**Background**

A university dynamics laboratory teaches how slender arms shake when they move and stop. It needs a small single-link gooseneck robot on a tripod. The arm is lifted and swung under power, and a miniature gripper at its tip carries samples. Students set it up on a floor or bench and bend the link to shape by hand. The department's workshop, which has plain machines, will maintain it.

**Goals**

- Reach at least 400 mm from the swing axis to the gripped sample.
- Carry 50 g. Hold smooth round samples 10 to 22 mm across, lying level.
- Swing through at least 240 degrees, at 150 degrees/s or more.
- Lift through at least 80 mm, covering 80 mm within 8 s.
- Keep the link's shape while it carries the payload and swings.
- Report vibration at the tip in three directions.
- Let a student exchange the gripper for a plain mass with one hand tool.

**Constraints**

- Ten robots a year.
- Bought parts and material: no more than €1,200 a robot.
- No more than 6 kg, so that one student can carry it.
- Feet within a 380 mm circle, standing loose on a level floor. The robot must neither tip nor walk when the link swings.
- Supply: 12 V from an outside unit, 50 W at most.
- The laboratory's other links end in a G1/4 male pipe thread; the arm mount must accept them.
- The lift must not sink when power fails.
- An emergency stop must cut all drives, and striking it must not knock the robot over.
- Dry indoor use.

# The design

**What the link asks of everything below it**

I start at the tip. The free gooseneck weighs about 0.24 kg, centred 155 mm from its root. Sleeve, adapter, gripper and payload add about 0.14 kg at 390 mm. That bends the root with 0.24 × 9.81 × 0.155 + 0.14 × 9.81 × 0.39 = 0.9 N m. The root lies 72 mm from the swing axis, so about 1.2 N m reaches the shaft.

If the full 1.2 N m of swing torque also reached the root, it would see √(0.9² + 1.2²) = 1.5 N m. I choose a bought 15 mm gooseneck rated to hold 1.9 N m by friction. With 310 mm free, the jaws sit about 475 mm from the axis.

**Three loose feet**

Four legs would put the tipping line further out, but they rock on an uneven floor and add a leg. Three always touch. With toes at 166 mm, the tipping line lies at least 166 × cos 60° = 83 mm from the axis. For tipping I use a light estimate of 4.8 kg: 4.8 × 9.81 × 0.083 = 3.9 N m holds against the link's 1.2 N m. At full swing torque the link also pushes sideways with about 3 N, up to 0.47 m above the floor, which adds about 1.5 N m. At 180 degrees/s it also pulls outward with 1.2 / 9.81 × 3.14² = 1.2 N, or 0.6 N m. The electronics and plates at the rear add about 0.07 kg m × 9.81 × cos 60° = 0.3 N m. The sideways push is square to the link, so all this makes √(1.8² + 1.5²) + 0.3 = 2.6 N m.

Slipping is the closer limit. With a friction coefficient of 0.2 and feet centred 154 mm out, the floor holds 47 N × 0.2 × 0.154 m = 1.45 N m. The swing driver is therefore limited to 1.9 A, about 1.2 N m at the joint.

The legs are 25 × 4 mm S235 strip. Half the robot's weight on one toe, 86 mm beyond the deck, gives 24 × 86 / 67 mm³ = 31 MPa, against 235 MPa at yield.

**A lift that stays put**

A belt on a 20 mm pulley would be faster. But the moving part weighs about 4 kg, and 40 N × 10 mm = 0.4 N m would drive back a motor rated at 0.15 N m. It would need a brake. A Tr12x3 screw has a slope of 3 / (π × 10.5) = 0.09, so thread friction above that holds the load.

The screw is C45 and its nut phosphor bronze. A 19:1 gearmotor turns it through a 34-tooth steel pinion and a 52-tooth acetal wheel. At 1.1 A the motor gives about 0.11 N m, and at 40% efficiency, 0.11 × 52/34 × 2π / 0.003 × 0.4 = 140 N, against 40 N needed. At 450 rpm the carriage moves at 15 mm/s. Two 6900 bearings hold the screw.

Left open, these gears would draw in a finger. The motor's bracket stands over the pinion, with a flap bent down at its outer end. A printed cover, 2 mm thick, closes the inner end and goes round the wheel. It stays 1 mm off the bracket, which slides to set the mesh. The widest slots left, 4.5 mm beside the flap, lie 14 mm from the teeth.

Three 12 mm rods on a 112 mm circle run in flanged ball bushes on the deck. Each bush takes a third of the link's moment, 0.4 N m, or about 20 N across 20 mm of its length. Limit switches leave 93 mm of travel, and flat flanges beside their rollers are the hard stops.

**An open housing**

Five 2 mm steel walls would weigh about 1.0 kg and save only 0.15 kg of pillars. My heavier estimate, a sum over the pieces, is 5.3 kg; walls would take it past 6 kg. So two 3 mm steel plates stand 117 mm apart on six 10 mm aluminium pillars, with one panel at the rear for the sockets.

The pillars are stiff enough. Three are screwed to the top plate; the other three only locate it, with a little play. So the peak swing torque puts 1.2 / (3 × 0.088) = 4.5 N sideways on each screwed one. With its ends held square, it gives 0.018 mm, about 0.1 mm at the jaws, where the bevel gears' backlash gives 3 mm.

**Swinging round a cable**

The tip needs eight wires, and the simplest way for them is down the middle of the shaft. A motor in line under the shaft would block that. I hang the motor level behind the axis and drive through a stock 20:40 bevel pair, leaving a 6 mm bore open.

The motor is the 131:1 version of the lift's, in the same case. It gives 0.5 × 2 × 0.95 = 0.95 N m steadily. Its free speed of 80 rpm is 240 degrees/s at the joint, so at 180 degrees/s it still gives 1.8 / 4 × 2 × 0.95 = 0.86 N m.

The shaft is stainless 303 in two 6901 bearings, 20 mm apart. The link's moment loads them with 1.2 / 0.020 = 60 N each. The bevel teeth push on the shaft below them and add up to 1.2 / 0.017 × 39 / 20 = 140 N at the lower one. At the shoulder, where the shaft is 12 mm with a 6 mm bore, the link's moment makes 1,200 / 159 mm³ = 8 MPa; trebled by the notch, that is still far below 303's yield of 190 MPa. A lug on the shaft meets a rubber buffer at 152 degrees to either side, beyond switches that trip at 135 to 141.

**Joining links to the shaft**

The cost aim decides this piece: a stock brass G1/4 tee, not a milled block. The workshop only reams its branch to 14 mm and taps two M4 holes. Screwing the shaft into the tee would let the reversing torque loosen it. A plain spigot with two set screws on a flat also fixes the link's direction.

**Gripping round work**

A micro servo moves one jaw through a pin and slot, and gear teeth mirror the motion to the other. At stall each finger presses with about 0.18 / 2 / 0.0195 = 4.6 N, and steadily with half that, against a payload of 0.5 N. Each jaw has two rubber pads in a V. The lower pad hooks under the work, so its weight doesn't hang on friction. One M4 screw clamps the gripper's 9 mm stub by a round groove, at any roll.

**Making ten a year**

Ten robots pay for no moulds or dies.

- Plates, legs and brackets are laser-cut, and bent where needed. This asks for constant thickness and holes kept clear of bends, or drilled afterwards.
- Rods, pillars, housings, sleeves and adapters are turned from bar, with reliefs behind their male threads.
- Gripper plate, jaws, gear guard and lift cover are printed in PETG, with pivot holes drilled to size.
- Motors, bearings, bushes, bevel gears, gooseneck and servo are bought. Brushed gearmotors serve the cost aim.

**Wires and the stop**

The tip cable runs through shaft, tee and gooseneck to a plug under the tip sleeve. The lift switch wires hang in loops long enough for full travel. Five outside leads have different pin counts, so none fits another's socket.

The emergency stop stands on the floor at the end of its own lead. Its two contacts drop two relays in series, which cut both motors and the servo.

**Putting it together**

Bushes and legs go on the deck first, then the nut. The lower plate comes with its screw and pillars, and is run into the nut. The rods go up through their bushes and are tightened there; 6.6 mm holes round their M5 screws let them settle. Lift motor, lift cover, panel and board follow.

The top plate is built with its swing joint on the bench. Three pillars' spigots locate it, and screws at the other three pillars and the rear panel hold it. The sleeves are bonded to the gooseneck once all threads are home, and the gripper follows.

**Check against the brief**

- Reach: met, about 475 mm.
- Payload of 50 g: met by calculation. Samples of 10 to 22 mm: the jaws are laid out for 9 to 25 mm; grip to be tested.
- Swing: met, 270 degrees at 180 degrees/s.
- Lift: met, 93 mm; 80 mm takes 5.4 s.
- Link keeps its shape: met on its rating, 1.9 against 1.5 N m; to be tested.
- Tip vibration: met, with a three-axis accelerometer. It is glued to the gripper, so each plain mass needs its own, on the same plug. These masses, with their stubs, have yet to be drawn.
- Tool change: met, one screw and a plug.
- Ten a year: met, with no moulds or dies.
- Upkeep on plain machines: met for turned and stock parts; laser-cut and printed spares have to be ordered.
- Cost: not costed; parts and material must be priced against €1,200 before release.
- Mass: met on estimate, 4.8 to 5.3 kg.
- Feet: met, a circle of about 332 mm.
- Tipping: met by calculation. Walking: to be tested; the sideways push or a slippery floor could use up the margin. If it walks, the toes need rubber pads, which the model lacks.
- Supply: met. Drives at 3.4 A, plus stop loop and logic, make about 43 W.
- G1/4 links: met, the tee is tapped 14 mm deep.
- Lift holds without power: to be tested with a greased screw; if it sinks, the motor needs a brake.
- Emergency stop: met, and a blow lands on the floor, not on the robot. But the link runs on an estimated 20 degrees from full speed, still to be measured.
- Dry indoor use: met; there are only bearing shields and bush wipers.

Weak spots remain. The gaps between moving plates and deck are open and can pinch a finger: with the lift down, the lower plate stops 4 mm above the bushes. Keeping fingers out of the gaps above and below the deck is a need missed. Above the deck a rigid skirt can't do it, as the gap there opens from 34 to 127 mm and the skirt would strike the legs or the plate with the lift down. Before release, guards have to be worked out that follow the 93 mm of travel and clear the legs, the switches and their wire loops. The model lacks these guards. The bevel pair's 0.14 mm of backlash is 0.4 degrees at the joint, or 3 mm at the jaws, and the motor's encoder doesn't see it.

design.py (build123d, millimetres) builds the pieces and their assembly, and ends with product, the parts list, where each made piece names the folder of its shop programs. Its other words: bodies: what moves as one, the first standing still; joins: how the copies of a body hold; joints: a tree, each at 0 in the pose drawn; loops: pins that close a linkage; couples: gears, screws, belts and cables; followers: pushed along until they touch; cables: drawn only; order: each copy with the way it comes from, and how far; show: about six seconds of the product at work; along: threaded on before the wire is fixed; beside: lies by the product; yearly: how many are made in a year; spec: the ratings, loads, sizes and flows of such a product; drives: what moves each axis; tools: tool points with their payload; tolerances: datums, sizes and fits that matter, by piece. Part 1 of 3:

FILE: design.py
"""Single-link gooseneck robot on a tripod, with a screw lift, a swing joint and a miniature gripper."""
import math

from build123d import *


# ---------------------------------------------------------------- common sizes
PITCH = {2: 0.4, 3: 0.5, 4: 0.7, 5: 0.8, 8: 1.25}  # ISO 261 coarse threads
CLEAR = {3: 3.4, 4: 4.5}  # ISO 273 clearance holes
TAP_RUNOUT = 4  # pitches drilled beyond a blind thread
DRILL_POINT = 0.3  # height of a drill's point, per diameter
SET_SCREW_L = 5  # M3 and M4 set screws
LEAD_IN = 0.5  # chamfer on shaft ends, spigots and bores
PILOT_PLAY = 0.2  # a spigot in a laser-cut hole
SHEET_T, BEND_R = 2, 2.5  # lift and switch brackets, striker and rear panel
CORNER_R = 2  # corners of cut sheet
PIPE_D, PIPE_PITCH = 13.157, 1.337  # G1/4, ISO 228
PIPE_L, PIPE_RELIEF = 12, (11, 2.5)  # male length, ISO 1179; relief diameter and width
FINE_D, FINE_PITCH = 12, 1  # M12x1 between sleeves and adapters, and for the swing shaft's nut
FINE_L, FINE_RELIEF = 14, (10.4, 2)
CABLE_WAY, WIRE_WAY = 6, 4.5  # bore of shaft and adapters; holes for the lift switches' wires
GROMMET_L, GROMMET_WALL, GROMMET_BARB = 5, 1, 0.3  # push-in grommets in both
WIRE_D, WIRE_PITCH, WIRE_CLIP = 1.2, 1.3, (10, 8, 1)  # switch wires, in pairs; base of their clips

# ---------------------------------------------------------------- tripod
LEG_ANGLES = (30, 150, 270)
LEG_W, LEG_T, LEG_BEND_R = 25, 4, 4
LEG_KNEE, LEG_TOE, LEG_SLOPE = 101, 166, 75  # knee and toe from the axis
LEG_TOE_R, LEG_NECK_R = 6, 10
DECK_Z, DECK_T = 154, 4  # underside, thickness
DECK_TOP = DECK_Z + DECK_T
DECK_EDGE, PAD_R = 33, 24  # edges from the axis; round pads under the bushes
DECK_WING = [(34, -39), (34, -45), (18, -76)]  # half of the wide front corner
ROD_R, ROD_D, ROD_L = 56, 12, 165
ROD_PASS, ROD_TAP = 14, 12  # hole in deck and legs; depth of the M5 ends
BUSH_D, BUSH_L, BUSH_FLANGE, BUSH_FT, BUSH_PCD = 21, 30, 42, 6, 32  # LMF12UU
BUSH_SINK = (7.5, 4.1)  # in the flange's end face, which lies on the deck
ROD_HOLE = 6.6  # wide holes for the rods' screws: each rod is tightened where its bush holds it
TIE_BAR, TIE_PAD_R, TIE_INNER_R = 8, 7, 6

# ---------------------------------------------------------------- housing; its x runs out along the rear extension
HOUSING_TURN = 30
PLATE_T, LOW_Z, PILLAR_L = 3, 227, 117  # LOW_Z: underside of the lower plate
LOW_TOP = LOW_Z + PLATE_T
TOP_Z = LOW_TOP + PILLAR_L
TOP_TOP = TOP_Z + PLATE_T
TIE_TOP = LOW_Z - ROD_L
PLATE_REACH, PLATE_SIDE = 102, 78  # short sides: from the axis, length
LOW_REAR, TOP_REAR = 143, 160
EDGE_SLOT, EDGE_SLOT_R = (50, 4), 79
REAR_SLOT, REAR_SLOT_X, REAR_SLOT_PITCH = (22, 4), 106, 14
PILLAR_D, PILLAR_R, PILLAR_SIDE, PILLAR_TAP = 10, 79, 39, 9
PILLAR_PILOT = 4  # spigot of every second pillar
WIRE_HOLES = [(56, 44), (47, 49)]
PANEL_X = LOW_REAR - SHEET_T  # inner face of the rear panel
PANEL_FOOT, PANEL_LOW_X, PANEL_TOP_X, PANEL_SCREW_Y = 125, 130, 154, 12  # flanges and their screws
SOCKET_HOLE = 12.2  # GX12 panel socket
SOCKETS = [(-24, 255), (-24, 286), (0, 255), (0, 286), (24, 255)]  # y, z: 12 V, serial, stop, trigger, vibration signal
SOCKET_PINS = {"Supply": 4, "Serial": 3, "Stop": 6, "Trigger": 2, "Signal": 5}  # no plug fits another's socket
CORD_D, CORD_BEND = 5, 16  # outside cables and motor looms
BOARD_SIZE, BOARD_T, BOARD_X = (72, 64), 1.6, 88  # driver board
BOARD_HOLES, BOARD_HOLE, BOARD_LIFT = (64, 56), 3.2, 7
BOARD_Z = LOW_TOP + BOARD_LIFT
BOARD_PLUGS = {"supply": (30, -18.5), "stop": (31.5, -6), "serial": (31.5, 6.5), "trigger": (31.5, 16), "vibration": (20, 28),
               "lift motor": (-18, -27.5), "swing motor": (3.25, -27.5), "tip": (-32.5, 14), "swing limits": (-32.5, -1.5), "lift limits": (-20, 28)}

# ---------------------------------------------------------------- stop station: it stands on the floor at the end of its lead, and is struck from above
STOP_AT, STOP_TURN = (500, -120), 20  # behind the robot, where the link doesn't swing
STOP_BOX, STOP_BOX_H, STOP_BOX_R, STOP_SEAM_Z = 68, 53, 5, 27
STOP_SCREWS, STOP_SINK = 55, (6, 1.5)  # of its lid
STOP_COLLAR, STOP_STEM, STOP_HEAD, STOP_TOP, STOP_TRAVEL = (29.5, 11), 18, (40, 19), 92, 5
GLAND_FLATS, GLAND_D, GLAND_NUT_L, GLAND_L = 24, 22, 5, 24  # M20

# ---------------------------------------------------------------- gearmotors: lift and swing have the same case
MOTOR_D, MOTOR_GEARS_L, MOTOR_CAN_D, MOTOR_CAN_L = 37, 34, 34, 22.5
MOTOR_OFFSET, MOTOR_PCD, MOTOR_TAP = 7, 31, 3  # six M3 on the face
MOTOR_BOSS, MOTOR_BOSS_L, MOTOR_BOSS_HOLE = 12, 6.5, 12.3
MOTOR_SHAFT_D, MOTOR_SHAFT_L, MOTOR_FLAT, MOTOR_FLAT_L = 6, 22, 2.4, 12  # MOTOR_FLAT: from the shaft's axis
ENCODER_CAP_L, ENCODER_L, ENCODER_DISC = 6, 12.5, 16
ENCODER_SOCKET, ENCODER_SOCKET_X, ENCODER_LAMP = (5, 14, 5), 12.5, (3, -12)
MOTOR_BACK = MOTOR_GEARS_L + MOTOR_CAN_L
SWING_TORQUE, LIFT_RPM = 0.5, 500  # steady N m of the swing's motor, free speed of the lift's

# ---------------------------------------------------------------- lift
LIFT_DOWN = 35
SCREW_D, SCREW_LEAD, SCREW_FLANK = 12, 3, 15  # Tr12x3, ISO 2904
SCREW_ROOT, NUT_BORE, NUT_ROOT = 8.5, 9, 12.5
SCREW_TOOL, NUT_TOOL = 1.1, 1  # width of the groove's floor
SCREW_TIP, SCREW_TIP_L, SCREW_L = 8, 14, 171  # SCREW_L: below the bearings
SCREW_COLLAR_L, SCREW_RELIEF = 5, (8.4, 5)
SCREW_STUD, SCREW_STUD_L, SCREW_STUD_RELIEF = 8, 12.5, (6.2, 2)
SCREW_CENTRE = (3, 60)  # centre hole: diameter, angle
NUT_D, NUT_L, NUT_BELOW = 17, 18, 8
NUT_SINK = 13  # both mouths are countersunk at 90 degrees past the thread's root, so that its ends are blunt
NUT_FLANGE, NUT_FT, NUT_PCD = 30, 4, 24
LIFT_BEARING = (10, 22, 6, 13.8)  # 6900: bore, outside, width, inner ring's shoulder
LIFT_CLIP = (23, 1, 1.1)  # DIN 472 22 x 1: groove diameter, ring, groove width
LIFT_SEAT_Z = LOW_Z - 8  # the screw's shoulder under the bearings
SEAT_D, SEAT_FLANGE, SEAT_PCD = 28, 42, 34  # spigot, flange and screws of both bearing housings
LIFT_SEAT_MOUTH, LIFT_SEAT_LIP, LIFT_SEAT_FT = 3, (19, 2), 5
MODULE, PRESSURE_ANGLE, BACKLASH = 1, 20, 0.08
WHEEL_TEETH, WHEEL_Z, WHEEL_W, WHEEL_HUB, WHEEL_L = 52, 238, 10, 22, 12
WHEEL_SPACER_D = 13.5
WHEEL_WASHER, WHEEL_NUT = (8.4, 16, 1.6), (13, 6.8, 2.4)  # ISO 7089 and ISO 7040, M8
SCREW_JOURNAL_L = WHEEL_Z + WHEEL_L - LEAD_IN - LIFT_SEAT_Z
KEY_W, KEY_L, KEY_SHAFT_DEPTH, KEY_HUB_DEPTH = 3, 10, 1.8, 1.4  # DIN 6885 A 3 x 3 x 10
KEY_Z = WHEEL_Z + 5.5
PINION_TEETH, PINION_Z, PINION_W, PINION_HUB, PINION_L, PINION_SET_Z = 34, 237, 10, 16, 18, 13
PINION_X = -MODULE * (WHEEL_TEETH + PINION_TEETH) / 2
LIFT_MOTOR_X, LIFT_MOTOR_Z = PINION_X - MOTOR_OFFSET, 262
HAT_L, HAT_W, HAT_FEET, HAT_SCREWS = 44, 48, 76, (30, 64)  # lift bracket
HAT_HOLE = 4  # wide holes in its feet: it slides 0.5 either way to set the mesh
HAT_FLAP, HAT_RELIEF = 35, 1  # width of the flap that closes its outer end; cuts beside the flap's bend, and the gap under it
COVER_R, COVER_H, COVER_T, COVER_X = 29.5, 22, 2, -27  # lift cover: inside radius and height, wall, and the end that faces the lift bracket
COVER_NUT_HOLE, COVER_EAR, COVER_SCREW_Y = 20, 9, 37

# ---------------------------------------------------------------- limit switches
SWITCH_CASE, SWITCH_FOOT, SWITCH_PITCH = (19.8, 10.2, 6.4), 2.9, 9.5
SWITCH_HINGE, SWITCH_LEVER, SWITCH_SLOPE = (-8.6, 7.6), (14.5, 0.3, 3.6), 20
SWITCH_ROLLER, SWITCH_ROLLER_UP = (4.8, 3.2), 2.5
SWITCH_TABS, SWITCH_TAB = (-8, 0.8, 8), (0.5, 6.4, 3.2)
SWITCH_SCREW_L, SWITCH_WASHERS = 10, (4.5, 0.8)
SWITCH_TRIP = 14.5  # the roller's top over the holes when it switches, 0.8 either way
SWITCH_HOME = 13.1  # pressed home: 0.6 past the latest trip, and 0.6 short of the end of its travel
LIFT_SWITCH_H = LOW_Z - LIFT_DOWN - SWITCH_TRIP - DECK_TOP
LIFT_UP = round(DECK_Z - LIFT_SWITCH_H - SWITCH_TRIP - TIE_TOP)
ANGLE_X, ANGLE_W, ANGLE_FOOT, ANGLE_SCREW_Y, ANGLE_SCREW_PITCH, ANGLE_CLIP_Z = 11, 22, 16, 21, 12, 9.5
ANGLE_TOP, ANGLE_STOP_X, ANGLE_STOP_Y, ANGLE_STOP_Z = 25, (-18, -2), 24, 17  # the upright's top; the stop flange's sides and end, and the foot of its web
SWING_SWITCH_ANGLE, SWING_WIRE_R = 152, 58  # the rollers from straight back, which trip at 135 to 141 degrees of swing; the way of their wires

# ---------------------------------------------------------------- swing
SWING_HALF, SWING_POSE = 135, -30
SWING_FT, SWING_SEAT_L, SWING_SEAT_LIP, SWING_SINK = 9, 30.5, (20, 1.5), (6, 4)
SWING_BEARING = (12, 24, 6, 15.8)  # 6901
SWING_CLIP = (25.2, 1.2, 1.3)  # DIN 472 24 x 1.2
SWING_SPAN = 20  # between the bearings' middles
SWING_SHOULDER_Z = TOP_TOP + SWING_FT - SWING_SEAT_LIP[1]
SWING_LOW_Z = SWING_SHOULDER_Z - SWING_BEARING[2] - SWING_SPAN
SPACER_PLAY, SPACER_D, OUTER_SPACER_BORE = 0.1, 14.6, 21
SHAFT_D, SHAFT_FLAT, SHAFT_FLAT_L = 15, 5, 18  # SHAFT_FLAT: from the axis
SHAFT_THREAD_L, SHAFT_NUT = 8.5, (17, 3.7)  # GB/T 808 M12x1: it clamps bearings, striker and crown gear against the shaft's shoulder
CROWN_SHIM = (12, 18, 0.5)  # DIN 988, chosen in steps of 0.1 to set the crown gear's height
BEVEL_Z, BEVEL_FACE, BEVEL_BACKLASH = 307, 6, 0.07  # height of the cones' apex
CROWN_TEETH, CROWN_HUB, CROWN_BACK, CROWN_SET_Z = 40, 22, 18, 15
BEVEL_TEETH, BEVEL_HUB, BEVEL_BACK, BEVEL_SET_Z = 20, 16, 29.5, 24.5
SHAFT_Z = BEVEL_Z + 3.5
STRIKER_Z = BEVEL_Z + CROWN_BACK + CROWN_SHIM[2]
STRIKER_W, STRIKER_RISER, STRIKER_R, STRIKER_DWELL = 22, 18, 30, 8  # its nose holds a switch down while the swing brakes
STRIKER_LUG = (31, 10)  # reach and width: it meets the buffer at 152 degrees to either side, with that side's switch still down
BUFFER, POST_HEAD = (8, 14, 10), (10, 1)  # the rubber sleeve's bore, outside and length; the head of its post
SWING_MOTOR_X = 37
HANGER_R, HANGER_W, HANGER_NECK, HANGER_FLANGE = 20, 54, 14, 55  # swing bracket
HANGER_T, HANGER_BEND_R, HANGER_SCREW_X, HANGER_SCREW_PITCH = 3, 3, 48, 14
HANGER_DOWEL = (3, 6)  # ISO 2338, two between the screws, in holes that are reamed through top plate and bracket together
HANGER_X = SWING_MOTOR_X - HANGER_T  # the bracket's face toward the gears
GUARD_CUP = [(24, 0), (49, 7), (49, 16)], [(23, 1.5), (46, 8), (46, 16)]  # round the crown gear, outside and inside: diameter, height over the apex
GUARD_TROUGH = [(18, 11), (28, 17.5), (28, 32)], [(17, 12.5), (25, 18), (25, 32)]  # under the pinion
GUARD_SCREW, GUARD_BOSS, GUARD_PILOT, GUARD_CABLE = (20, 12.5), (7, 10), 2.2, 8

# ---------------------------------------------------------------- link; its z runs out to the tip, y is up
LINK_Z = 410
TEE_D, TEE_HALF, TEE_BRANCH, TEE_BEAD = 22, 22, 23, (24.5, 4)
TEE_BORE, TEE_TAP = 11.4, 14
TEE_SEAT, TEE_SEAT_L, TEE_PLAY = 14, 14, 0.03  # the branch is reamed for the shaft's plain spigot
TEE_SET_Z, TEE_FLAT, TEE_FLAT_Z = (4, 10), 6, (1.5, 12.5)  # two M4 set screws on a sunk flat key the link to the striker; from the branch's face
ADAPTER_D, ADAPTER_L, ADAPTER_FLATS = 23, 14, 21
ROOT_SLEEVE = (22, 20, 36, 20)  # diameter, diameter at the mouth, length, length of the taper
TIP_SLEEVE = (21, 19, 58, 28)
SLEEVE_GRIP, SLEEVE_BORE, SLEEVE_TAP = 20, 15.2, 15  # the gooseneck is bonded in with epoxy
SLEEVE_SLOT, SLEEVE_SLOT_Z = (14, 5), 36  # cable exit
NECK_D, NECK_BORE, NECK_RIBS, NECK_GROOVE = 15, 8, 85, 0.3
NECK_FREE, NECK_STEP, NECK_BALL = 310, 12, 14.6  # it bends at every turn of its coil; the give is gathered in a ball at every twelfth rib
NECK_FLEX, NECK_TWIST = 26, 5  # degrees at each ball: half a turn in all, on a radius of 100
NECK_SAG = (1.5, 1.5, 1.5, 0.5, 0, 0, 0)
NECK_PIVOTS = [NECK_RIBS / 2 + NECK_STEP * (k - len(NECK_SAG) // 2) for k in range(len(NECK_SAG))]
NECK_RIB = NECK_FREE / NECK_RIBS
NECK_MOUTH = TEE_HALF + ADAPTER_L + ROOT_SLEEVE[2]
TIP_COLLAR, TIP_D, TIP_L, TIP_LOCK_Z, TIP_LOCK_L = (21, 5), 17, 22, 17, 6
STUB_D, STUB_IN, STUB_OUT, STUB_FLAT, STUB_PLAY, STUB_TAP = 9, 11, 3, 3.5, 0.04, 8
STUB_GROOVE = (7, 4.5)  # diameter and width: the lock screw clamps the gripper at any roll

# ---------------------------------------------------------------- gripper, from the face of the tip adapter
PALM_T, PALM_HALF, PALM_SHOULDER, PALM_BOTTOM, PALM_R = 6, 14, -13, -52, 5
PRINT_PLAY = 0.25
SERVO_Y, SERVO_CASE, SERVO_AXIS = -21, (22.8, 12.2), 6.1  # SERVO_AXIS: from the case's upper end
SERVO_UP, SERVO_DOWN, SERVO_EARS, SERVO_EAR_T, SERVO_HOLES = 6.8, 22, 32.3, 2.5, 27.8
SERVO_COLLAR, SERVO_SPLINE, SERVO_PILOT = (11.6, 4), (4.8, 3), 1.7
SERVO_MID_Y = SERVO_Y + SERVO_AXIS - SERVO_CASE[0] / 2
HORN_R, HORN_Z, HORN_T = 13, 11, 3
HORN_PIN, HORN_HOLE = (2, 10), 2.04  # ISO 8734, bonded in the arm's drilled hole with retaining compound
GRIP_SHUT, GRIP_OPEN = 28, -12  # the horn's swing
JAW_TEETH, JAW_Y, JAW_Z, JAW_T, JAW_HUB_R = 16, -46, 6.2, 15.8, 5.5
JAW_X = MODULE * JAW_TEETH / 2
JAW_BACKLASH, JAW_BORE = 0.12, 4.1
JAW_VEE, JAW_HOOK = (-3.7, -19.5), 45  # as shut: the corner between a jaw's two pads, and the slant at which the lower one hooks under the work
JAW_KNUCKLE, JAW_TIP_T, JAW_TIP_W = (3.5, -19), 1, 3.5  # the fingers run a little long, so that 25 mm work clears the gear sectors
TAIL_T, TAIL_W, TAIL_SLOT = 4, 6.5, (13, 17)
PAD_SIZE, PAD_T = (6, 14), 1.5
PIN_D, PIN_HEAD, PIN_OVER, PIN_GROOVE = 4, 7, 2, (3.2, 0.7)  # DIN 6799 3.2
SENSOR_SIZE, SENSOR_AT = (7, 20, 1.2), (10.3, -27)
INLINE_PLUG, INLINE_PLUG_AT, INLINE_PLUG_TILT = (11, 9, 26), (-416, 0, 356), -38
SPLICE = (1.3, 2.8, 15)  # heat-shrink sleeves on the sensor's wires: bore, outside, length
SPLICES_AT = [((-413, -8, 310), (-15, -2, -2)), ((-466, -30, 316), (-15, -2, -1)),  # where each begins, and the way that it runs
              ((-433, -12, 276), (6, -1, 14)), ((-426, -13, 292), (6, -1, 14))]


# ================================================================ helpers
def sin(angle):
    return math.sin(math.radians(angle))


def cos(angle):
    return math.cos(math.radians(angle))


def tan(angle):
    return math.tan(math.radians(angle))


def polar(radius, angle, side=0):
    return radius * cos(angle) - side * sin(angle), radius * sin(angle) + side * cos(angle)


def circle_of(diameter, count, start=0, about=(0, 0)):
    return [(about[0] + x, about[1] + y) for x, y in (polar(diameter / 2, start + 360 * k / count) for k in range(count))]


def grid_of(size, about=(0, 0)):
    return [(about[0] + i * size[0] / 2, about[1] + j * size[1] / 2) for i in (-1, 1) for j in (-1, 1)]


LOW = (Align.CENTER, Align.CENTER, Align.MIN)
HIGH = (Align.CENTER, Align.CENTER, Align.MAX)
FLIP = Rot(180, 0, 0)


def half_section(points):
    """Half section of a round piece, from (diameter, z) pairs."""
    with BuildSketch(Plane.XZ) as section:
        with BuildLine():
            Polyline(*[(d / 2, z) for d, z in points], close=True)
        make_face()
    return section.sketch


def bent_section(plane, middle, thickness, radius):
    """Section of bent sheet, from the corner points of its middle line."""
    points = [Vector(p) for p in middle]
    ways = [(b - a).normalized() for a, b in zip(points, points[1:])]
    normals = [Vector(-w.Y, w.X) for w in ways]
    mitres = [normals[0], *((a + b) / (1 + a.dot(b)) for a, b in zip(normals, normals[1:])), normals[-1]]
    left, right = ([p + m * (side * thickness / 2) for p, m in zip(points, mitres)] for side in (1, -1))
    with BuildSketch(plane) as section:
        with BuildLine():
            Polyline(*left, *reversed(right), close=True)
        make_face()
        for k in range(1, len(points) - 1):
            inner, outer = (left[k], right[k]) if ways[k - 1].cross(ways[k]).Z > 0 else (right[k], left[k])
            fillet(section.vertices().sort_by_distance(inner)[0], radius)
            fillet(section.vertices().sort_by_distance(outer)[0], radius + thickness)
    return section.sketch


def blind_tap(d, depth):
    """Section of a blind tapped hole that enters at z = 0 and runs down."""
    core, floor = d - PITCH[d], -depth - TAP_RUNOUT * PITCH[d]
    return half_section([(0, 0), (d, 0), (d, -depth), (core, -depth), (core, floor), (0, floor - DRILL_POINT * core)])


def flank(teeth, backlash):
    """(radius, half angle of the tooth) up one involute flank."""
    pitch = MODULE * teeth / 2
    base, root, tip = pitch * cos(PRESSURE_ANGLE), pitch - 1.25 * MODULE, pitch + MODULE

    def involute(r):
        angle = math.acos(min(base / r, 1))
        return math.tan(angle) - angle

    half = (math.pi * MODULE / 2 - backlash) / (2 * pitch) + involute(pitch)
    return [(r, math.degrees(half - involute(r))) for r in (root + (tip - root) * k / 5 for k in range(6))]


def spur_outline(teeth, backlash, angles=None):
    """A whole spur gear with a tooth on +x, or a sector with teeth at the given angles."""
    side = flank(teeth, backlash)
    (root, at_root), (tip, at_tip) = side[0], side[-1]
    whole, step = angles is None, 360 / teeth
    angles = [k * step for k in range(teeth)] if whole else angles
    with BuildSketch() as gear:
        with BuildLine():
            for a in angles:
                for way in (-1, 1):
                    Spline(*[polar(r, a + way * half) for r, half in side])
                CenterArc((0, 0), tip, a - at_tip, 2 * at_tip)
                if whole or a != angles[-1]:
                    CenterArc((0, 0), root, a + at_root, step - 2 * at_root)
            if not whole:
                Polyline(polar(root, angles[-1] + at_root), (0, 0), polar(root, angles[0] - at_root))
        make_face()
    return gear.sketch


def trapezoid_turn(floor, mouth, tool, z):
    """One turn of a right-hand trapezoidal groove, from its floor diameter to beyond the crest."""
    wide = tool + abs(mouth - floor) * tan(SCREW_FLANK)
    section = half_section([(floor, z - tool / 2), (floor, z + tool / 2), (mouth, z + wide / 2), (mouth, z - wide / 2)])
    return Solid.sweep(section.face(), Wire([Edge.make_helix(SCREW_LEAD, SCREW_LEAD, floor / 2, center=(0, 0, z))]), is_frenet=True)


def male_thread(d, pitch, length, relief, z, way):
    """Outline of a threaded spigot with its relief, from the shoulder at z to its end."""
    neck, width = relief
    ramp = (d - neck) / 2
    return [(neck, z), (neck, z + way * width), (d, z + way * (width + ramp)), (d, z + way * (length - pitch * 0.75)), (d - 1.5 * pitch, z + way * length)]


# ================================================================ hole patterns
RODS = [polar(ROD_R, a) for a in LEG_ANGLES]
HOUSING_RODS = circle_of(2 * ROD_R, 3)
BUSH_SCREWS = [polar(ROD_R + x, a, y) for a in LEG_ANGLES for x, y in circle_of(BUSH_PCD, 4, 45)]
LEG_SCREWS = circle_of(BUSH_PCD, 4, 45, (ROD_R, 0))
NUT_SCREWS = circle_of(NUT_PCD, 4, 45)
ANGLE_HOLES = [(side * ANGLE_SCREW_PITCH / 2, ANGLE_SCREW_Y) for side in (-1, 1)]
ANGLE_SCREWS = [(ANGLE_X + x, y) for x, y in ANGLE_HOLES]
PILLARS = [polar(PILLAR_R, a, -PILLAR_SIDE) for a in (0, 120, 240)]
PILOT_PILLARS = [polar(PILLAR_R, a, PILLAR_SIDE) for a in (0, 120, 240)]
SEAT_SCREWS = circle_of(SEAT_PCD, 4)
HAT_HOLES = grid_of(HAT_SCREWS)
HAT_PLATE_HOLES = grid_of(HAT_SCREWS, (LIFT_MOTOR_X, 0))
HAT_MOTOR_HOLES = circle_of(MOTOR_PCD, 6, 30)
LIFT_COVER_SCREWS = [(0, side * COVER_SCREW_Y) for side in (-1, 1)]
MOTOR_SCREWS = circle_of(MOTOR_PCD, 6, 0, (0, -MOTOR_OFFSET))
BOARD_SCREWS = grid_of(BOARD_HOLES, (BOARD_X, 0))
PANEL_LOW_SCREWS = [(PANEL_LOW_X, side * PANEL_SCREW_Y) for side in (-1, 1)]
PANEL_TOP_SCREWS = [(PANEL_TOP_X, side * PANEL_SCREW_Y) for side in (-1, 1)]
HANGER_SCREWS = [(HANGER_SCREW_X, (k - 1.5) * HANGER_SCREW_PITCH) for k in range(4)]
HANGER_DOWELS = [(HANGER_SCREW_X, side * HANGER_SCREW_PITCH) for side in (-1, 1)]
SWITCH_HOLES = [(side * SWITCH_PITCH / 2, 0) for side in (-1, 1)]
SWING_SWITCH_AT = (STRIKER_R + SWITCH_HOME, -SWITCH_HINGE[0] - SWITCH_LEVER[0])  # its roller lies on the radius
SWING_SWITCH_HOLES = [polar(SWING_SWITCH_AT[0], way * SWING_SWITCH_ANGLE, way * (SWING_SWITCH_AT[1] + x)) for way in (1, -1) for x, _ in SWITCH_HOLES]
GUARD_SCREWS = [(side * GUARD_SCREW[0], GUARD_SCREW[1]) for side in (-1, 1)]
SERVO_SCREWS = [(0, SERVO_MID_Y + side * SERVO_HOLES / 2) for side in (-1, 1)]
JAW_PIVOTS = [(JAW_X, JAW_Y), (-JAW_X, JAW_Y)]


# ================================================================ tripod
LEG_HEEL = LEG_KNEE + (DECK_Z - LEG_T) / tan(LEG_SLOPE)
LEG_LINE = [(ROD_R, DECK_Z - LEG_T / 2), (LEG_KNEE, DECK_Z - LEG_T / 2), (LEG_HEEL, LEG_T / 2), (LEG_TOE, LEG_T / 2)]


def leg_head():
    """The round head of a leg, blended into the strip."""
    with BuildSketch() as head:
        with Locations((ROD_R, 0)):
            Circle(PAD_R)
            Rectangle(PAD_R + LEG_NECK_R, LEG_W, align=(Align.MIN, Align.CENTER))
        fillet(head.vertices().filter_by_position(Axis.X, ROD_R + 1, ROD_R + PAD_R), LEG_NECK_R)
    return head.sketch


def make_leg():
    with BuildPart() as leg:
        extrude(bent_section(Plane.XZ, LEG_LINE, LEG_T, LEG_BEND_R), LEG_W / 2, both=True)
        fillet(leg.edges().filter_by(Axis.Z).group_by(Axis.X)[-1], LEG_TOE_R)
        extrude(Pos(0, 0, DECK_Z - LEG_T) * leg_head(), LEG_T)
        with Locations((ROD_R, 0, DECK_Z)):
            Hole(ROD_PASS / 2, LEG_T)
        with Locations(*[(x, y, DECK_Z) for x, y in LEG_SCREWS]):
            Hole(4 / 2, LEG_T)  # M4
    return leg.part


def deck_outline():
    with BuildSketch() as outline:
        RegularPolygon(2 * DECK_EDGE, 3, rotation=LEG_ANGLES[0])
        with Locations(*RODS):
            Circle(PAD_R)
        Polygon(*reversed(DECK_WING), *[(-x, y) for x, y in DECK_WING], align=None)
        fillet([outline.vertices().sort_by_distance((side * x, y, 0))[0] for x, y in DECK_WING for side in (-1, 1)], CORNER_R)
        with Locations(*RODS):
            Circle(ROD_PASS / 2, mode=Mode.SUBTRACT)
        with Locations(*BUSH_SCREWS):
            Circle(CLEAR[4] / 2, mode=Mode.SUBTRACT)
        Circle((NUT_D + PILOT_PLAY) / 2, mode=Mode.SUBTRACT)
    return outline.sketch


def make_deck():
    with BuildPart() as deck:
        extrude(deck_outline(), DECK_T)
        with Locations(*NUT_SCREWS):
            Hole(3 / 2)  # M3
        with Locations(*ANGLE_SCREWS):
            Hole(CLEAR[3] / 2)
    return deck.part


def make_linear_bush():
    with BuildPart() as bush:
        Cylinder(BUSH_D / 2, BUSH_L, align=LOW)
        Cylinder(BUSH_FLANGE / 2, BUSH_FT, align=LOW)
        chamfer(bush.edges().filter_by(GeomType.CIRCLE).filter_by(lambda e: e.radius > BUSH_D or e.center().Z > BUSH_FT + 1), LEAD_IN)
        with Locations(*[Pos(x, y) * FLIP for x, y in circle_of(BUSH_PCD, 4, 45)]):
            CounterBoreHole(CLEAR[4] / 2, BUSH_SINK[0] / 2, BUSH_SINK[1], BUSH_FT)
        with Locations((0, 0, BUSH_L)):
            Hole(BUSH_D / 2 - 1.5, 0.6)  # the wiper lies inside the sleeve
        Hole(ROD_D / 2 + 0.02)
    return bush.part


NUT_TOP = NUT_L - NUT_BELOW
SCREW_END = -SCREW_L + SCREW_TIP_L  # where the thread starts
SCREW_RUNOUT = -SCREW_COLLAR_L - SCREW_RELIEF[1]
NUT_GROOVE_Z = (LIFT_SEAT_Z + SCREW_END + SCREW_LEAD / 2 - DECK_TOP) % SCREW_LEAD  # the nut's groove takes the screw's crest
NUT_OUTSIDE = [(NUT_D - 2 * LEAD_IN, -NUT_BELOW), (NUT_D, LEAD_IN - NUT_BELOW), (NUT_D, 0), (NUT_FLANGE, 0), (NUT_FLANGE, NUT_FT),
               (NUT_D, NUT_FT), (NUT_D, NUT_TOP - LEAD_IN), (NUT_D - 2 * LEAD_IN, NUT_TOP)]
NUT_SINK_L = (NUT_SINK - NUT_BORE) / 2
NUT_INSIDE = [(NUT_SINK, NUT_TOP), (NUT_BORE, NUT_TOP - NUT_SINK_L), (NUT_BORE, NUT_SINK_L - NUT_BELOW), (NUT_SINK, -NUT_BELOW)]


def make_lead_nut():
    turn = trapezoid_turn(NUT_ROOT, NUT_BORE - 0.4, NUT_TOOL, NUT_GROOVE_Z)
    with BuildPart() as nut:
        revolve(half_section([*NUT_OUTSIDE, *NUT_INSIDE]), Axis.Z)
        for k in range(-math.ceil(NUT_BELOW / SCREW_LEAD) - 2, math.ceil(NUT_TOP / SCREW_LEAD) + 1):
            add(Pos(0, 0, k * SCREW_LEAD) * turn, mode=Mode.SUBTRACT, clean=False)
        with Locations(*NUT_SCREWS):
            Cylinder(CLEAR[3] / 2, NUT_FT, align=LOW, mode=Mode.SUBTRACT)
    return nut.part


ANGLE_Y, ANGLE_STOP = DECK_EDGE + SHEET_T / 2, LIFT_SWITCH_H + SWITCH_HOME - SHEET_T / 2
ANGLE_LINE = [(ANGLE_FOOT, SHEET_T / 2), (ANGLE_Y, SHEET_T / 2), (ANGLE_Y, ANGLE_STOP), (ANGLE_STOP_Y, ANGLE_STOP)]


def make_switch_bracket():
    """A flat flange over the switch is the lift's hard stop: it keeps the switch from being crushed, and turns no edge to a finger."""
    with BuildPart() as bracket:
        extrude(bent_section(Plane.YZ, [*ANGLE_LINE[:2], (ANGLE_Y, ANGLE_TOP)], SHEET_T, BEND_R), ANGLE_W / 2, both=True)
        fillet([bracket.edges().filter_by(Axis.Y).group_by(Axis.Z)[-1].sort_by(Axis.X)[-1], *bracket.edges().filter_by(Axis.Z).group_by(Axis.Y)[0]], CORNER_R)
        stop = bent_section(Plane.YZ.offset(ANGLE_STOP_X[0]), [(ANGLE_Y, ANGLE_STOP_Z), *ANGLE_LINE[2:]], SHEET_T, BEND_R)
        extrude(stop, ANGLE_STOP_X[1] - ANGLE_STOP_X[0], dir=(1, 0, 0))
        fillet([*bracket.edges().filter_by(Axis.Z).filter_by_position(Axis.Z, ANGLE_STOP - 0.1, ANGLE_STOP + 0.1).group_by(Axis.Y)[0],
                bracket.edges().filter_by(Axis.Y).sort_by_distance((ANGLE_STOP_X[0], ANGLE_Y, ANGLE_STOP_Z))[0]], CORNER_R)
        with Locations(*ANGLE_HOLES):
            Hole(CLEAR[3] / 2, SHEET_T)
        with Locations(*[Location((x, DECK_EDGE, LIFT_SWITCH_H), (90, 0, 0)) for x, _ in SWITCH_HOLES]):
            Hole(2 / 2)  # M2
    return bracket.part


# ================================================================ carriage
def make_guide_rod():
    with BuildPart() as rod:
        Cylinder(ROD_D / 2, ROD_L, align=LOW)
        chamfer(rod.edges().filter_by(GeomType.CIRCLE), LEAD_IN)
        for end in (Pos(0, 0, ROD_L), FLIP):
            revolve(end * blind_tap(5, ROD_TAP), Axis.Z, mode=Mode.SUBTRACT)
    return rod.part


def tie_outline():
    edge = ROD_R / 2 + TIE_PAD_R
    with BuildSketch() as window:
        RegularPolygon(2 * (edge - TIE_BAR), 3)
        fillet(window.vertices(), TIE_INNER_R)
    with BuildSketch() as outline:
        RegularPolygon(2 * edge, 3)
        fillet(outline.vertices(), TIE_PAD_R)
        add(window.sketch, mode=Mode.SUBTRACT)
        with Locations(*HOUSING_RODS):
            Circle(ROD_HOLE / 2, mode=Mode.SUBTRACT)
    return outline.sketch


def make_tie_frame():
    with BuildPart() as frame:
        extrude(tie_outline(), PLATE_T)
    return frame.part


def plate_outline(rear):
    """A triangle with its corners cut off; one corner runs on to the rear. Slots for cable ties line the long sides."""
    half = PLATE_SIDE / 2
    with BuildSketch() as outline:
        Polygon((PLATE_REACH, -half), (rear, -half), (rear, half), (PLATE_REACH, half),
                *[polar(PLATE_REACH, a, side) for a in (120, 240) for side in (-half, half)], align=None)
        fillet(outline.vertices(), CORNER_R)
        with PolarLocations(EDGE_SLOT_R, 3, 60):
            SlotOverall(*EDGE_SLOT, rotation=90, mode=Mode.SUBTRACT)
        Circle((SEAT_D + PILOT_PLAY) / 2, mode=Mode.SUBTRACT)
    return outline.sketch


def lower_outline():
    with BuildSketch() as outline:
        add(plate_outline(LOW_REAR))
        with Locations(*HOUSING_RODS):
            Circle(ROD_HOLE / 2, mode=Mode.SUBTRACT)
        with Locations(*PILLARS, *PILOT_PILLARS):
            Circle(CLEAR[3] / 2, mode=Mode.SUBTRACT)
        with Locations(*WIRE_HOLES):
            Circle(WIRE_WAY / 2, mode=Mode.SUBTRACT)
    return outline.sketch


LOWER_TAPS = SEAT_SCREWS + HAT_PLATE_HOLES + LIFT_COVER_SCREWS + BOARD_SCREWS + PANEL_LOW_SCREWS
TOP_TAPS = SEAT_SCREWS + PANEL_TOP_SCREWS


def make_lower_plate():
    with BuildPart() as plate:
        extrude(lower_outline(), PLATE_T)
        with Locations(*LOWER_TAPS):
            Hole(3 / 2)  # M3
    return plate.part


def top_outline():
    with BuildSketch() as outline:
        add(plate_outline(TOP_REAR))
        with Locations(*[(REAR_SLOT_X, k * REAR_SLOT_PITCH) for k in (-1, 0, 1)]):
            SlotOverall(*REAR_SLOT, mode=Mode.SUBTRACT)
        with Locations(*PILLARS, *HANGER_SCREWS):
            Circle(CLEAR[3] / 2, mode=Mode.SUBTRACT)
        with Locations(*PILOT_PILLARS):
            Circle((PILLAR_PILOT + PILOT_PLAY) / 2, mode=Mode.SUBTRACT)
    return outline.sketch


def make_top_plate():
    with BuildPart() as plate:
        extrude(top_outline(), PLATE_T)
        with Locations(*TOP_TAPS):
            Hole(3 / 2)  # M3
        with Locations(*SWING_SWITCH_HOLES):
            Hole(2 / 2)  # M2
        with Locations(*HANGER_DOWELS):
            Hole(HANGER_DOWEL[0] / 2)
    return plate.part


def make_pillar():
    with BuildPart() as pillar:
        Cylinder(PILLAR_D / 2, PILLAR_L, align=LOW)
        chamfer(pillar.edges().filter_by(GeomType.CIRCLE), LEAD_IN)
        for end in (Pos(0, 0, PILLAR_L), FLIP):
            revolve(end * blind_tap(3, PILLAR_TAP), Axis.Z, mode=Mode.SUBTRACT)
    return pillar.part


def make_pilot_pillar():
    """Its spigot locates the top plate and ends flush with it."""
    with BuildPart() as pillar:
        Cylinder(PILLAR_D / 2, PILLAR_L, align=LOW)
        chamfer(pillar.edges().filter_by(GeomType.CIRCLE), LEAD_IN)
        Cylinder(PILLAR_PILOT / 2, PILLAR_L + PLATE_T, align=LOW)
        chamfer(pillar.edges().group_by(Axis.Z)[-1], LEAD_IN)
        revolve(FLIP * blind_tap(3, PILLAR_TAP), Axis.Z, mode=Mode.SUBTRACT)
    return pillar.part


PANEL_LINE = [(PANEL_FOOT, SHEET_T / 2), (PANEL_X + SHEET_T / 2, SHEET_T / 2), (PANEL_X + SHEET_T / 2, PILLAR_L - SHEET_T / 2),
              (TOP_REAR - CORNER_R, PILLAR_L - SHEET_T / 2)]


def make_rear_panel():
    with BuildPart() as panel:
        extrude(bent_section(Plane.XZ, PANEL_LINE, SHEET_T, BEND_R), PLATE_SIDE / 2, both=True)
        ends = panel.edges().filter_by(Axis.Z).group_by(Axis.X)
        fillet(ends[0] + ends[-1], CORNER_R)
        with Locations(*PANEL_LOW_SCREWS, *PANEL_TOP_SCREWS):
            Hole(CLEAR[3] / 2)
        with BuildSketch(Plane.YZ.offset(PANEL_X)):
            with Locations(*[(y, z - LOW_TOP) for y, z in SOCKETS]):
                Circle(SOCKET_HOLE / 2)
        extrude(amount=SHEET_T, mode=Mode.SUBTRACT)
    return panel.part


def make_driver_board():
    with BuildPart() as board:
        with BuildSketch():
            RectangleRounded(*BOARD_SIZE, CORNER_R)
            with GridLocations(*BOARD_HOLES, 2, 2):
                Circle(BOARD_HOLE / 2, mode=Mode.SUBTRACT)
        extrude(amount=BOARD_T)
    return board.part


# ================================================================ lift drive
SCREW_TOP = SCREW_JOURNAL_L + SCREW_STUD_L
SCREW_RAMP = (SCREW_D - SCREW_RELIEF[0]) / 2  # the thread runs out on a 45 degree flank, so that its end is blunt
SCREW_LOWER = [(SCREW_TIP - 2 * LEAD_IN, -SCREW_L), (SCREW_TIP, LEAD_IN - SCREW_L), (SCREW_TIP, SCREW_END), (SCREW_D, SCREW_END + 2),
               (SCREW_D, SCREW_RUNOUT - SCREW_RAMP), (SCREW_RELIEF[0], SCREW_RUNOUT), (SCREW_RELIEF[0], -SCREW_COLLAR_L), (SCREW_D, -SCREW_COLLAR_L)]
SCREW_UPPER = [(SCREW_D, 0), (LIFT_BEARING[0], 0), (LIFT_BEARING[0], SCREW_JOURNAL_L - LEAD_IN), (LIFT_BEARING[0] - 2 * LEAD_IN, SCREW_JOURNAL_L),
               *male_thread(SCREW_STUD, PITCH[SCREW_STUD], SCREW_STUD_L, SCREW_STUD_RELIEF, SCREW_JOURNAL_L, 1)]


def make_lead_screw():
    turn = trapezoid_turn(SCREW_ROOT, SCREW_D + 0.4, SCREW_TOOL, SCREW_END)
    centre = [(0, SCREW_CENTRE[0] / 2 / tan(SCREW_CENTRE[1] / 2) - SCREW_L), (SCREW_CENTRE[0], -SCREW_L)]
    with BuildPart() as screw:
        revolve(half_section([*centre, *SCREW_LOWER, *SCREW_UPPER, (0, SCREW_TOP)]), Axis.Z)
        turns = range(-1, math.ceil((SCREW_RUNOUT - SCREW_END) / SCREW_LEAD) + 1)
        for half in (turns[::2], turns[1::2]):
            add([Pos(0, 0, k * SCREW_LEAD) * turn for k in half], mode=Mode.SUBTRACT, clean=False)
        with BuildSketch(Plane.YZ.offset(LIFT_BEARING[0] / 2 - KEY_SHAFT_DEPTH)):
            with Locations((0, KEY_Z - LIFT_SEAT_Z)):
                SlotOverall(KEY_L, KEY_W, rotation=90)
        extrude(amount=KEY_W, mode=Mode.SUBTRACT)
    return screw.part


def bearing_bore(bearing, clip, mouth, depth, lip):
    """Bore of a bearing housing, from its mouth past the circlip groove to the lip; z = 0 under the lower bearing."""
    seat, (groove, _, width) = bearing[1], clip
    return [(seat + 2 * LEAD_IN, -mouth), (seat, LEAD_IN - mouth), (seat, -width), (groove, -width), (groove, 0),
            (seat, 0), (seat, depth), (lip[0], depth), (lip[0], depth + lip[1])]


LIFT_SEAT_DEPTH = 2 * LIFT_BEARING[2]
LIFT_SEAT_TOP, LIFT_SEAT_FACE = LIFT_SEAT_DEPTH + LIFT_SEAT_LIP[1], LOW_Z - LIFT_SEAT_Z
LIFT_SEAT_BORE = bearing_bore(LIFT_BEARING, LIFT_CLIP, LIFT_SEAT_MOUTH, LIFT_SEAT_DEPTH, LIFT_SEAT_LIP)
LIFT_SEAT_OUTSIDE = [(SEAT_D - 2 * LEAD_IN, -LIFT_SEAT_MOUTH), (SEAT_D, LEAD_IN - LIFT_SEAT_MOUTH),
                     (SEAT_D, LIFT_SEAT_FACE - LIFT_SEAT_FT), (SEAT_FLANGE, LIFT_SEAT_FACE - LIFT_SEAT_FT),
                     (SEAT_FLANGE, LIFT_SEAT_FACE), (SEAT_D, LIFT_SEAT_FACE), (SEAT_D, LIFT_SEAT_TOP - LEAD_IN), (SEAT_D - 2 * LEAD_IN, LIFT_SEAT_TOP)]


def make_screw_housing():
    with BuildPart() as housing:
        revolve(half_section([*LIFT_SEAT_OUTSIDE, *reversed(LIFT_SEAT_BORE)]), Axis.Z)
        with Locations(*SEAT_SCREWS):
            Hole(CLEAR[3] / 2)
    return housing.part


def make_ring(bore, outside, length):
    with BuildPart() as ring:
        Cylinder(outside / 2, length, align=LOW)
        Hole(bore / 2)
    return ring.part


WHEEL_SPACER = (LIFT_BEARING[0] + SPACER_PLAY, WHEEL_SPACER_D, WHEEL_Z - LIFT_SEAT_Z - LIFT_SEAT_DEPTH)


def make_wheel_spacer():
    return make_ring(*WHEEL_SPACER)


def make_lift_wheel():
    bore = LIFT_BEARING[0]
    with BuildPart() as wheel:
        extrude(spur_outline(WHEEL_TEETH, BACKLASH), WHEEL_W)
        Cylinder(WHEEL_HUB / 2, WHEEL_L, align=LOW)
        Hole(bore / 2)
        chamfer(wheel.edges().filter_by(GeomType.CIRCLE).filter_by(lambda e: e.radius < bore / 2 + 1).group_by(Axis.Z)[0], LEAD_IN)
        Box(bore / 2 + KEY_HUB_DEPTH, KEY_W, WHEEL_L, align=(Align.MIN, Align.CENTER, Align.MIN), mode=Mode.SUBTRACT)
    return wheel.part


def make_lift_pinion():
    with BuildPart() as pinion:
        extrude(spur_outline(PINION_TEETH, BACKLASH), PINION_W)
        Cylinder(PINION_HUB / 2, PINION_L, align=LOW)
        Hole(MOTOR_SHAFT_D / 2)
        chamfer(pinion.edges().group_by(Axis.Z)[-1], LEAD_IN)
        with Locations(Location((0, 0, PINION_SET_Z), (0, 90, 0))):
            Cylinder(3 / 2, PINION_HUB, align=LOW, mode=Mode.SUBTRACT)  # M3 set screw
    return pinion.part


HAT_H = LIFT_MOTOR_Z - LOW_TOP
HAT_HALF = [((HAT_W - SHEET_T) / 2, HAT_H - SHEET_T / 2), ((HAT_W - SHEET_T) / 2, SHEET_T / 2), (HAT_FEET / 2, SHEET_T / 2)]
HAT_LINE = [(-y, z) for y, z in reversed(HAT_HALF)] + HAT_HALF
HAT_FLAP_LINE = [(-HAT_L / 4, HAT_H - SHEET_T / 2), ((SHEET_T - HAT_L) / 2, HAT_H - SHEET_T / 2), ((SHEET_T - HAT_L) / 2, HAT_RELIEF)]


def make_lift_bracket():
    with BuildPart() as bracket:
        extrude(bent_section(Plane.YZ, HAT_LINE, SHEET_T, BEND_R), HAT_L / 2, both=True)
        ends = bracket.edges().filter_by(Axis.Z).group_by(Axis.Y)
        fillet(ends[0] + ends[-1], CORNER_R)
        with Locations((-HAT_L / 2, 0, HAT_H)):  # room for the flap's bend
            Box(SHEET_T + BEND_R + HAT_RELIEF, HAT_FLAP + 2 * HAT_RELIEF, SHEET_T, align=(Align.MIN, Align.CENTER, Align.MAX), mode=Mode.SUBTRACT)
        extrude(bent_section(Plane.XZ, HAT_FLAP_LINE, SHEET_T, BEND_R), HAT_FLAP / 2, both=True)
        with Locations((MOTOR_OFFSET, 0)):
            Hole(MOTOR_BOSS_HOLE / 2)
        with Locations(*HAT_MOTOR_HOLES):
            Hole(CLEAR[3] / 2)
        with Locations(*HAT_HOLES):
            Hole(HAT_HOLE / 2)
    return bracket.part


def cover_outline(radius, end):
    """Round the lift wheel, with straight sides toward the lift bracket."""
    with BuildSketch() as outline:
        with BuildLine():
            bow = CenterArc((0, 0), radius, -90, 180)
            Polyline(bow @ 1, (end, radius), (end, -radius), bow @ 0)
        make_face()
    return outline.sketch


def make_lift_cover():
    """It keeps fingers off the lift wheel and closes the lift bracket's inner end; the wheel's nut turns in its hole."""
    end = (Align.MIN, Align.CENTER, Align.MIN)
    with BuildPart() as cover:
        with BuildSketch():  # ears
            SlotOverall(2 * COVER_SCREW_Y + COVER_EAR, COVER_EAR, rotation=90)
        extrude(amount=COVER_T)
        extrude(cover_outline(COVER_R + COVER_T, COVER_X), COVER_H + COVER_T, dir=(0, 0, 1))
        with Locations((COVER_X, 0, 0)):  # as high as the bracket
            Box(COVER_T, HAT_W, HAT_H, align=end)
        extrude(cover_outline(COVER_R, COVER_X + COVER_T), COVER_H, dir=(0, 0, 1), mode=Mode.SUBTRACT)
        with Locations((COVER_X, 0, 0)):  # for the mesh
            Box(2 * COVER_T, HAT_W - 2 * SHEET_T, COVER_H, align=end, mode=Mode.SUBTRACT)
        Hole(COVER_NUT_HOLE / 2)
        with Locations(*LIFT_COVER_SCREWS):
            Hole(CLEAR[3] / 2)
    return cover.part


def make_gearmotor():
    with BuildPart() as motor:
        with Locations((0, -MOTOR_OFFSET)):
            Cylinder(MOTOR_D / 2, MOTOR_GEARS_L, align=HIGH)
            chamfer(motor.edges().filter_by(GeomType.CIRCLE), LEAD_IN)
            Cylinder(MOTOR_CAN_D / 2, MOTOR_BACK, align=HIGH)
        Cylinder(MOTOR_BOSS / 2, MOTOR_BOSS_L, align=LOW)
        chamfer(motor.edges().group_by(Axis.Z)[-1], 1)
        Cylinder(MOTOR_SHAFT_D / 2 + 0.03, 2 * MOTOR_BOSS_L, mode=Mode.SUBTRACT)
        with Locations(*MOTOR_SCREWS):
            Hole(3 / 2, MOTOR_TAP + 1)  # M3
    return motor.part


def make_gearmotor_shaft():
    with BuildPart() as shaft:
        with Locations((0, 0, MOTOR_SHAFT_L)):
            Cylinder(MOTOR_SHAFT_D / 2, MOTOR_SHAFT_L + MOTOR_BOSS_L - 0.1, align=HIGH)
        chamfer(shaft.edges().group_by(Axis.Z)[-1], LEAD_IN)
        with Locations((0, MOTOR_FLAT, MOTOR_SHAFT_L)):
            Box(MOTOR_SHAFT_D, MOTOR_SHAFT_D, MOTOR_FLAT_L, align=(Align.CENTER, Align.MIN, Align.MAX), mode=Mode.SUBTRACT)
    return shaft.part


def make_encoder():
    """The motor's end cap and Hall board, with the magnet disc and a six-way socket."""
    with BuildPart() as encoder:
        Cylinder(MOTOR_CAN_D / 2, ENCODER_CAP_L, align=HIGH)
        chamfer(encoder.edges().group_by(Axis.Z)[0], LEAD_IN)
        Cylinder(ENCODER_DISC / 2, ENCODER_L, align=HIGH)
        with Locations((ENCODER_SOCKET_X, 0, -ENCODER_CAP_L)):
            Box(*ENCODER_SOCKET, align=HIGH)
        with Locations((-ENCODER_DISC / 2 - 3, 0, -ENCODER_CAP_L), (0, ENCODER_DISC / 2 + 3, -ENCODER_CAP_L)):
            Box(3, 3, 5, align=HIGH)  # Hall sensors
    return encoder.part


def make_encoder_lamp():
    with BuildPart() as lamp:
        Cylinder(2.5, 6, align=HIGH)
        fillet(lamp.edges().group_by(Axis.Z)[0], 2.2)
    return lamp.part


# ================================================================ swing joint
SWING_SEAT_DEPTH = SWING_SPAN + SWING_BEARING[2]
SWING_SEAT_TOP = SWING_SEAT_DEPTH + SWING_SEAT_LIP[1]
SWING_SEAT_MOUTH, SWING_SEAT_FACE = SWING_SEAT_L - SWING_SEAT_TOP, SWING_SEAT_TOP - SWING_FT
SWING_SEAT_BORE = bearing_bore(SWING_BEARING, SWING_CLIP, SWING_SEAT_MOUTH, SWING_SEAT_DEPTH, SWING_SEAT_LIP)
SWING_SEAT_OUTSIDE = [(SEAT_D - 2 * LEAD_IN, -SWING_SEAT_MOUTH), (SEAT_D, LEAD_IN - SWING_SEAT_MOUTH),
                      (SEAT_D, SWING_SEAT_FACE), (SEAT_FLANGE, SWING_SEAT_FACE),
                      (SEAT_FLANGE, SWING_SEAT_TOP - LEAD_IN), (SEAT_FLANGE - 2 * LEAD_IN, SWING_SEAT_TOP)]


def make_swing_housing():
    with BuildPart() as housing:
        revolve(half_section([*SWING_SEAT_OUTSIDE, *reversed(SWING_SEAT_BORE)]), Axis.Z)
        with Locations(*[(x, y, SWING_SEAT_TOP) for x, y in SEAT_SCREWS]):
            CounterBoreHole(CLEAR[3] / 2, SWING_SINK[0] / 2, SWING_SINK[1], SWING_FT)
    return housing.part


INNER_SPACER = (SWING_BEARING[0] + SPACER_PLAY, SPACER_D, SWING_SPAN - SWING_BEARING[2])
OUTER_SPACER = (OUTER_SPACER_BORE, SWING_BEARING[1] - SPACER_PLAY, SWING_SPAN - SWING_BEARING[2])
SHAFT_COLLAR = (SWING_BEARING[0] + SPACER_PLAY, SPACER_D, SWING_LOW_Z - STRIKER_Z - SHEET_T)


def make_inner_spacer():
    return make_ring(*INNER_SPACER)


def make_outer_spacer():
    return make_ring(*OUTER_SPACER)

def make_shaft_collar():
    return make_ring(*SHAFT_COLLAR)


SHAFT_SHOULDER, SHAFT_SEAT = SWING_SHOULDER_Z - SHAFT_Z, LINK_Z - TEE_BRANCH - SHAFT_Z
SHAFT_L, SHAFT_SPIGOT = SHAFT_SEAT + TEE_SEAT_L, TEE_SEAT - TEE_PLAY
SHAFT_THREAD = male_thread(FINE_D, FINE_PITCH, SHAFT_THREAD_L, FINE_RELIEF, SHAFT_THREAD_L, -1)
SHAFT_LOWER = [(SWING_BEARING[0], SHAFT_THREAD_L), (SWING_BEARING[0], SHAFT_SHOULDER), (SHAFT_D, SHAFT_SHOULDER)]
SHAFT_UPPER = [(SHAFT_D, SHAFT_SEAT), (SHAFT_SPIGOT, SHAFT_SEAT), (SHAFT_SPIGOT, SHAFT_L - LEAD_IN), (SHAFT_SPIGOT - 2 * LEAD_IN, SHAFT_L)]


def make_swing_shaft():
    with BuildPart() as shaft:
        revolve(half_section([*reversed(SHAFT_THREAD), *SHAFT_LOWER, *SHAFT_UPPER, (0, SHAFT_L), (0, 0)]), Axis.Z)
        Hole(CABLE_WAY / 2)  # cable way
        with Locations((0, SHAFT_FLAT, 0)):  # for the striker and the crown gear's set screw
            Box(SHAFT_D, SHAFT_D, SHAFT_FLAT_L, align=(Align.CENTER, Align.MIN, Align.MIN), mode=Mode.SUBTRACT)
        with Locations((0, TEE_FLAT, SHAFT_SEAT + TEE_FLAT_Z[0])):  # for the tee's set screws, in line with the first
            Box(SHAFT_D, SHAFT_D, TEE_FLAT_Z[1] - TEE_FLAT_Z[0], align=(Align.CENTER, Align.MIN, Align.MIN), mode=Mode.SUBTRACT)
    return shaft.part


STRIKER_TOP = TOP_Z - SWITCH_CASE[2] / 2 - STRIKER_Z  # level with the rollers
STRIKER_NOSE = STRIKER_RISER + SHEET_T / 2 + BEND_R
STRIKER_LINE = [(STRIKER_W / 2, SHEET_T / 2), (STRIKER_RISER, SHEET_T / 2), (STRIKER_RISER, STRIKER_TOP), (STRIKER_NOSE + 1, STRIKER_TOP)]


def striker_foot():
    """Its D hole keys it to the shaft; the lug is the swing's hard stop."""
    with BuildSketch() as hole:
        Circle((SWING_BEARING[0] + PILOT_PLAY) / 2)
        with Locations((0, SHAFT_FLAT + PILOT_PLAY / 2)):
            Rectangle(STRIKER_W, STRIKER_W, align=(Align.CENTER, Align.MIN), mode=Mode.SUBTRACT)
    with BuildSketch() as foot:
        Circle(STRIKER_W / 2)
        Rectangle(STRIKER_W / 2, STRIKER_W, align=(Align.MIN, Align.CENTER))
        Rectangle(*STRIKER_LUG, align=(Align.MAX, Align.CENTER))
        fillet(foot.vertices().filter_by_position(Axis.X, -STRIKER_LUG[0], -1), CORNER_R)
        add(hole.sketch, mode=Mode.SUBTRACT)
    return foot.sketch


def striker_nose():
    """A dwell about the shaft's axis between two ramps: it passes the rollers, and never runs into a switch."""
    root = STRIKER_LINE[-1][0]
    with BuildSketch() as nose:
        with BuildLine():
            dwell = CenterArc((0, 0), STRIKER_R, -STRIKER_DWELL, 2 * STRIKER_DWELL)
            Polyline(dwell @ 1, (root, STRIKER_W / 2), (root, -STRIKER_W / 2), dwell @ 0)
        make_face()
    return nose.sketch


def make_striker():
    with BuildPart() as striker:
        extrude(bent_section(Plane.XZ, STRIKER_LINE, SHEET_T, BEND_R), STRIKER_W / 2, both=True)
        extrude(striker_foot(), SHEET_T)
        extrude(Pos(0, 0, STRIKER_TOP) * striker_nose(), SHEET_T / 2, both=True)
    return striker.part


def make_bevel_gear(teeth, mate, bore, hub, back, set_z):
    """Straight bevel gear about z, its apex at the origin, a tooth gap and the set screw on +x."""
    cone, radius, height = math.degrees(math.atan2(teeth, mate)), MODULE * teeth / 2, MODULE * mate / 2
    toe = 1 - BEVEL_FACE / math.hypot(radius, height)
    tip, heel = [(2 * (radius + h * cos(cone)), height - h * sin(cone)) for h in (MODULE, -2 * MODULE)]
    virtual = teeth / cos(cone)  # teeth of the spur gear that the back cone unrolls to
    side = [polar(r, 180 / virtual - half) for r, half in flank(virtual, BEVEL_BACKLASH)]
    side = [(x - MODULE * virtual / 2, y) for x, y in side]
    with BuildSketch(Plane((radius, 0, height), x_dir=(cos(cone), 0, -sin(cone)), z_dir=(sin(cone), 0, cos(cone)))) as gap:
        with BuildLine():
            for way in (-1, 1):
                ThreePointArc(*[(x, way * y) for x, y in (side[0], side[3], side[-1])])
            (x0, y0), (x1, y1) = side[0], side[-1]
            Line((x0, -y0), (x0, y0))
            Polyline((x1, -y1), (x1 + MODULE / 2, -y1), (x1 + MODULE / 2, y1), (x1, y1))
        make_face()
    cutter = Solid.make_loft([gap.sketch.face().outer_wire().transform_geometry(Matrix([[f, 0, 0, 0], [0, f, 0, 0], [0, 0, f, 0]]))
                              for f in (toe - 0.05, 1.05)], ruled=True)
    face = bevel_face(teeth, mate)
    with BuildPart() as gear:
        revolve(half_section([(bore, face), (heel[0] * toe, face), (tip[0] * toe, tip[1] * toe), tip,
                              heel, (hub, heel[1]), (hub, back), (bore, back)]), Axis.Z)
        add([Rot(0, 0, 360 * k / teeth) * cutter for k in range(teeth)], mode=Mode.SUBTRACT)
        with Locations(Location((0, 0, set_z), (0, 90, 0))):
            Cylinder(3 / 2, hub, align=LOW, mode=Mode.SUBTRACT)  # M3 set screw
    return gear.part


def bevel_face(teeth, mate):
    """From the apex to the flat face inside a bevel gear's teeth."""
    cone = math.degrees(math.atan2(teeth, mate))
    return MODULE * (mate / 2 + 2 * sin(cone)) * (1 - 2 * BEVEL_FACE / (MODULE * math.hypot(teeth, mate)))


def make_crown_gear():
    return make_bevel_gear(CROWN_TEETH, BEVEL_TEETH, SWING_BEARING[0], CROWN_HUB, CROWN_BACK, CROWN_SET_Z)


def make_bevel_pinion():
    return make_bevel_gear(BEVEL_TEETH, CROWN_TEETH, MOTOR_SHAFT_D, BEVEL_HUB, BEVEL_BACK, BEVEL_SET_Z)


HANGER_DROP = TOP_Z - BEVEL_Z  # the motor's shaft under the top plate
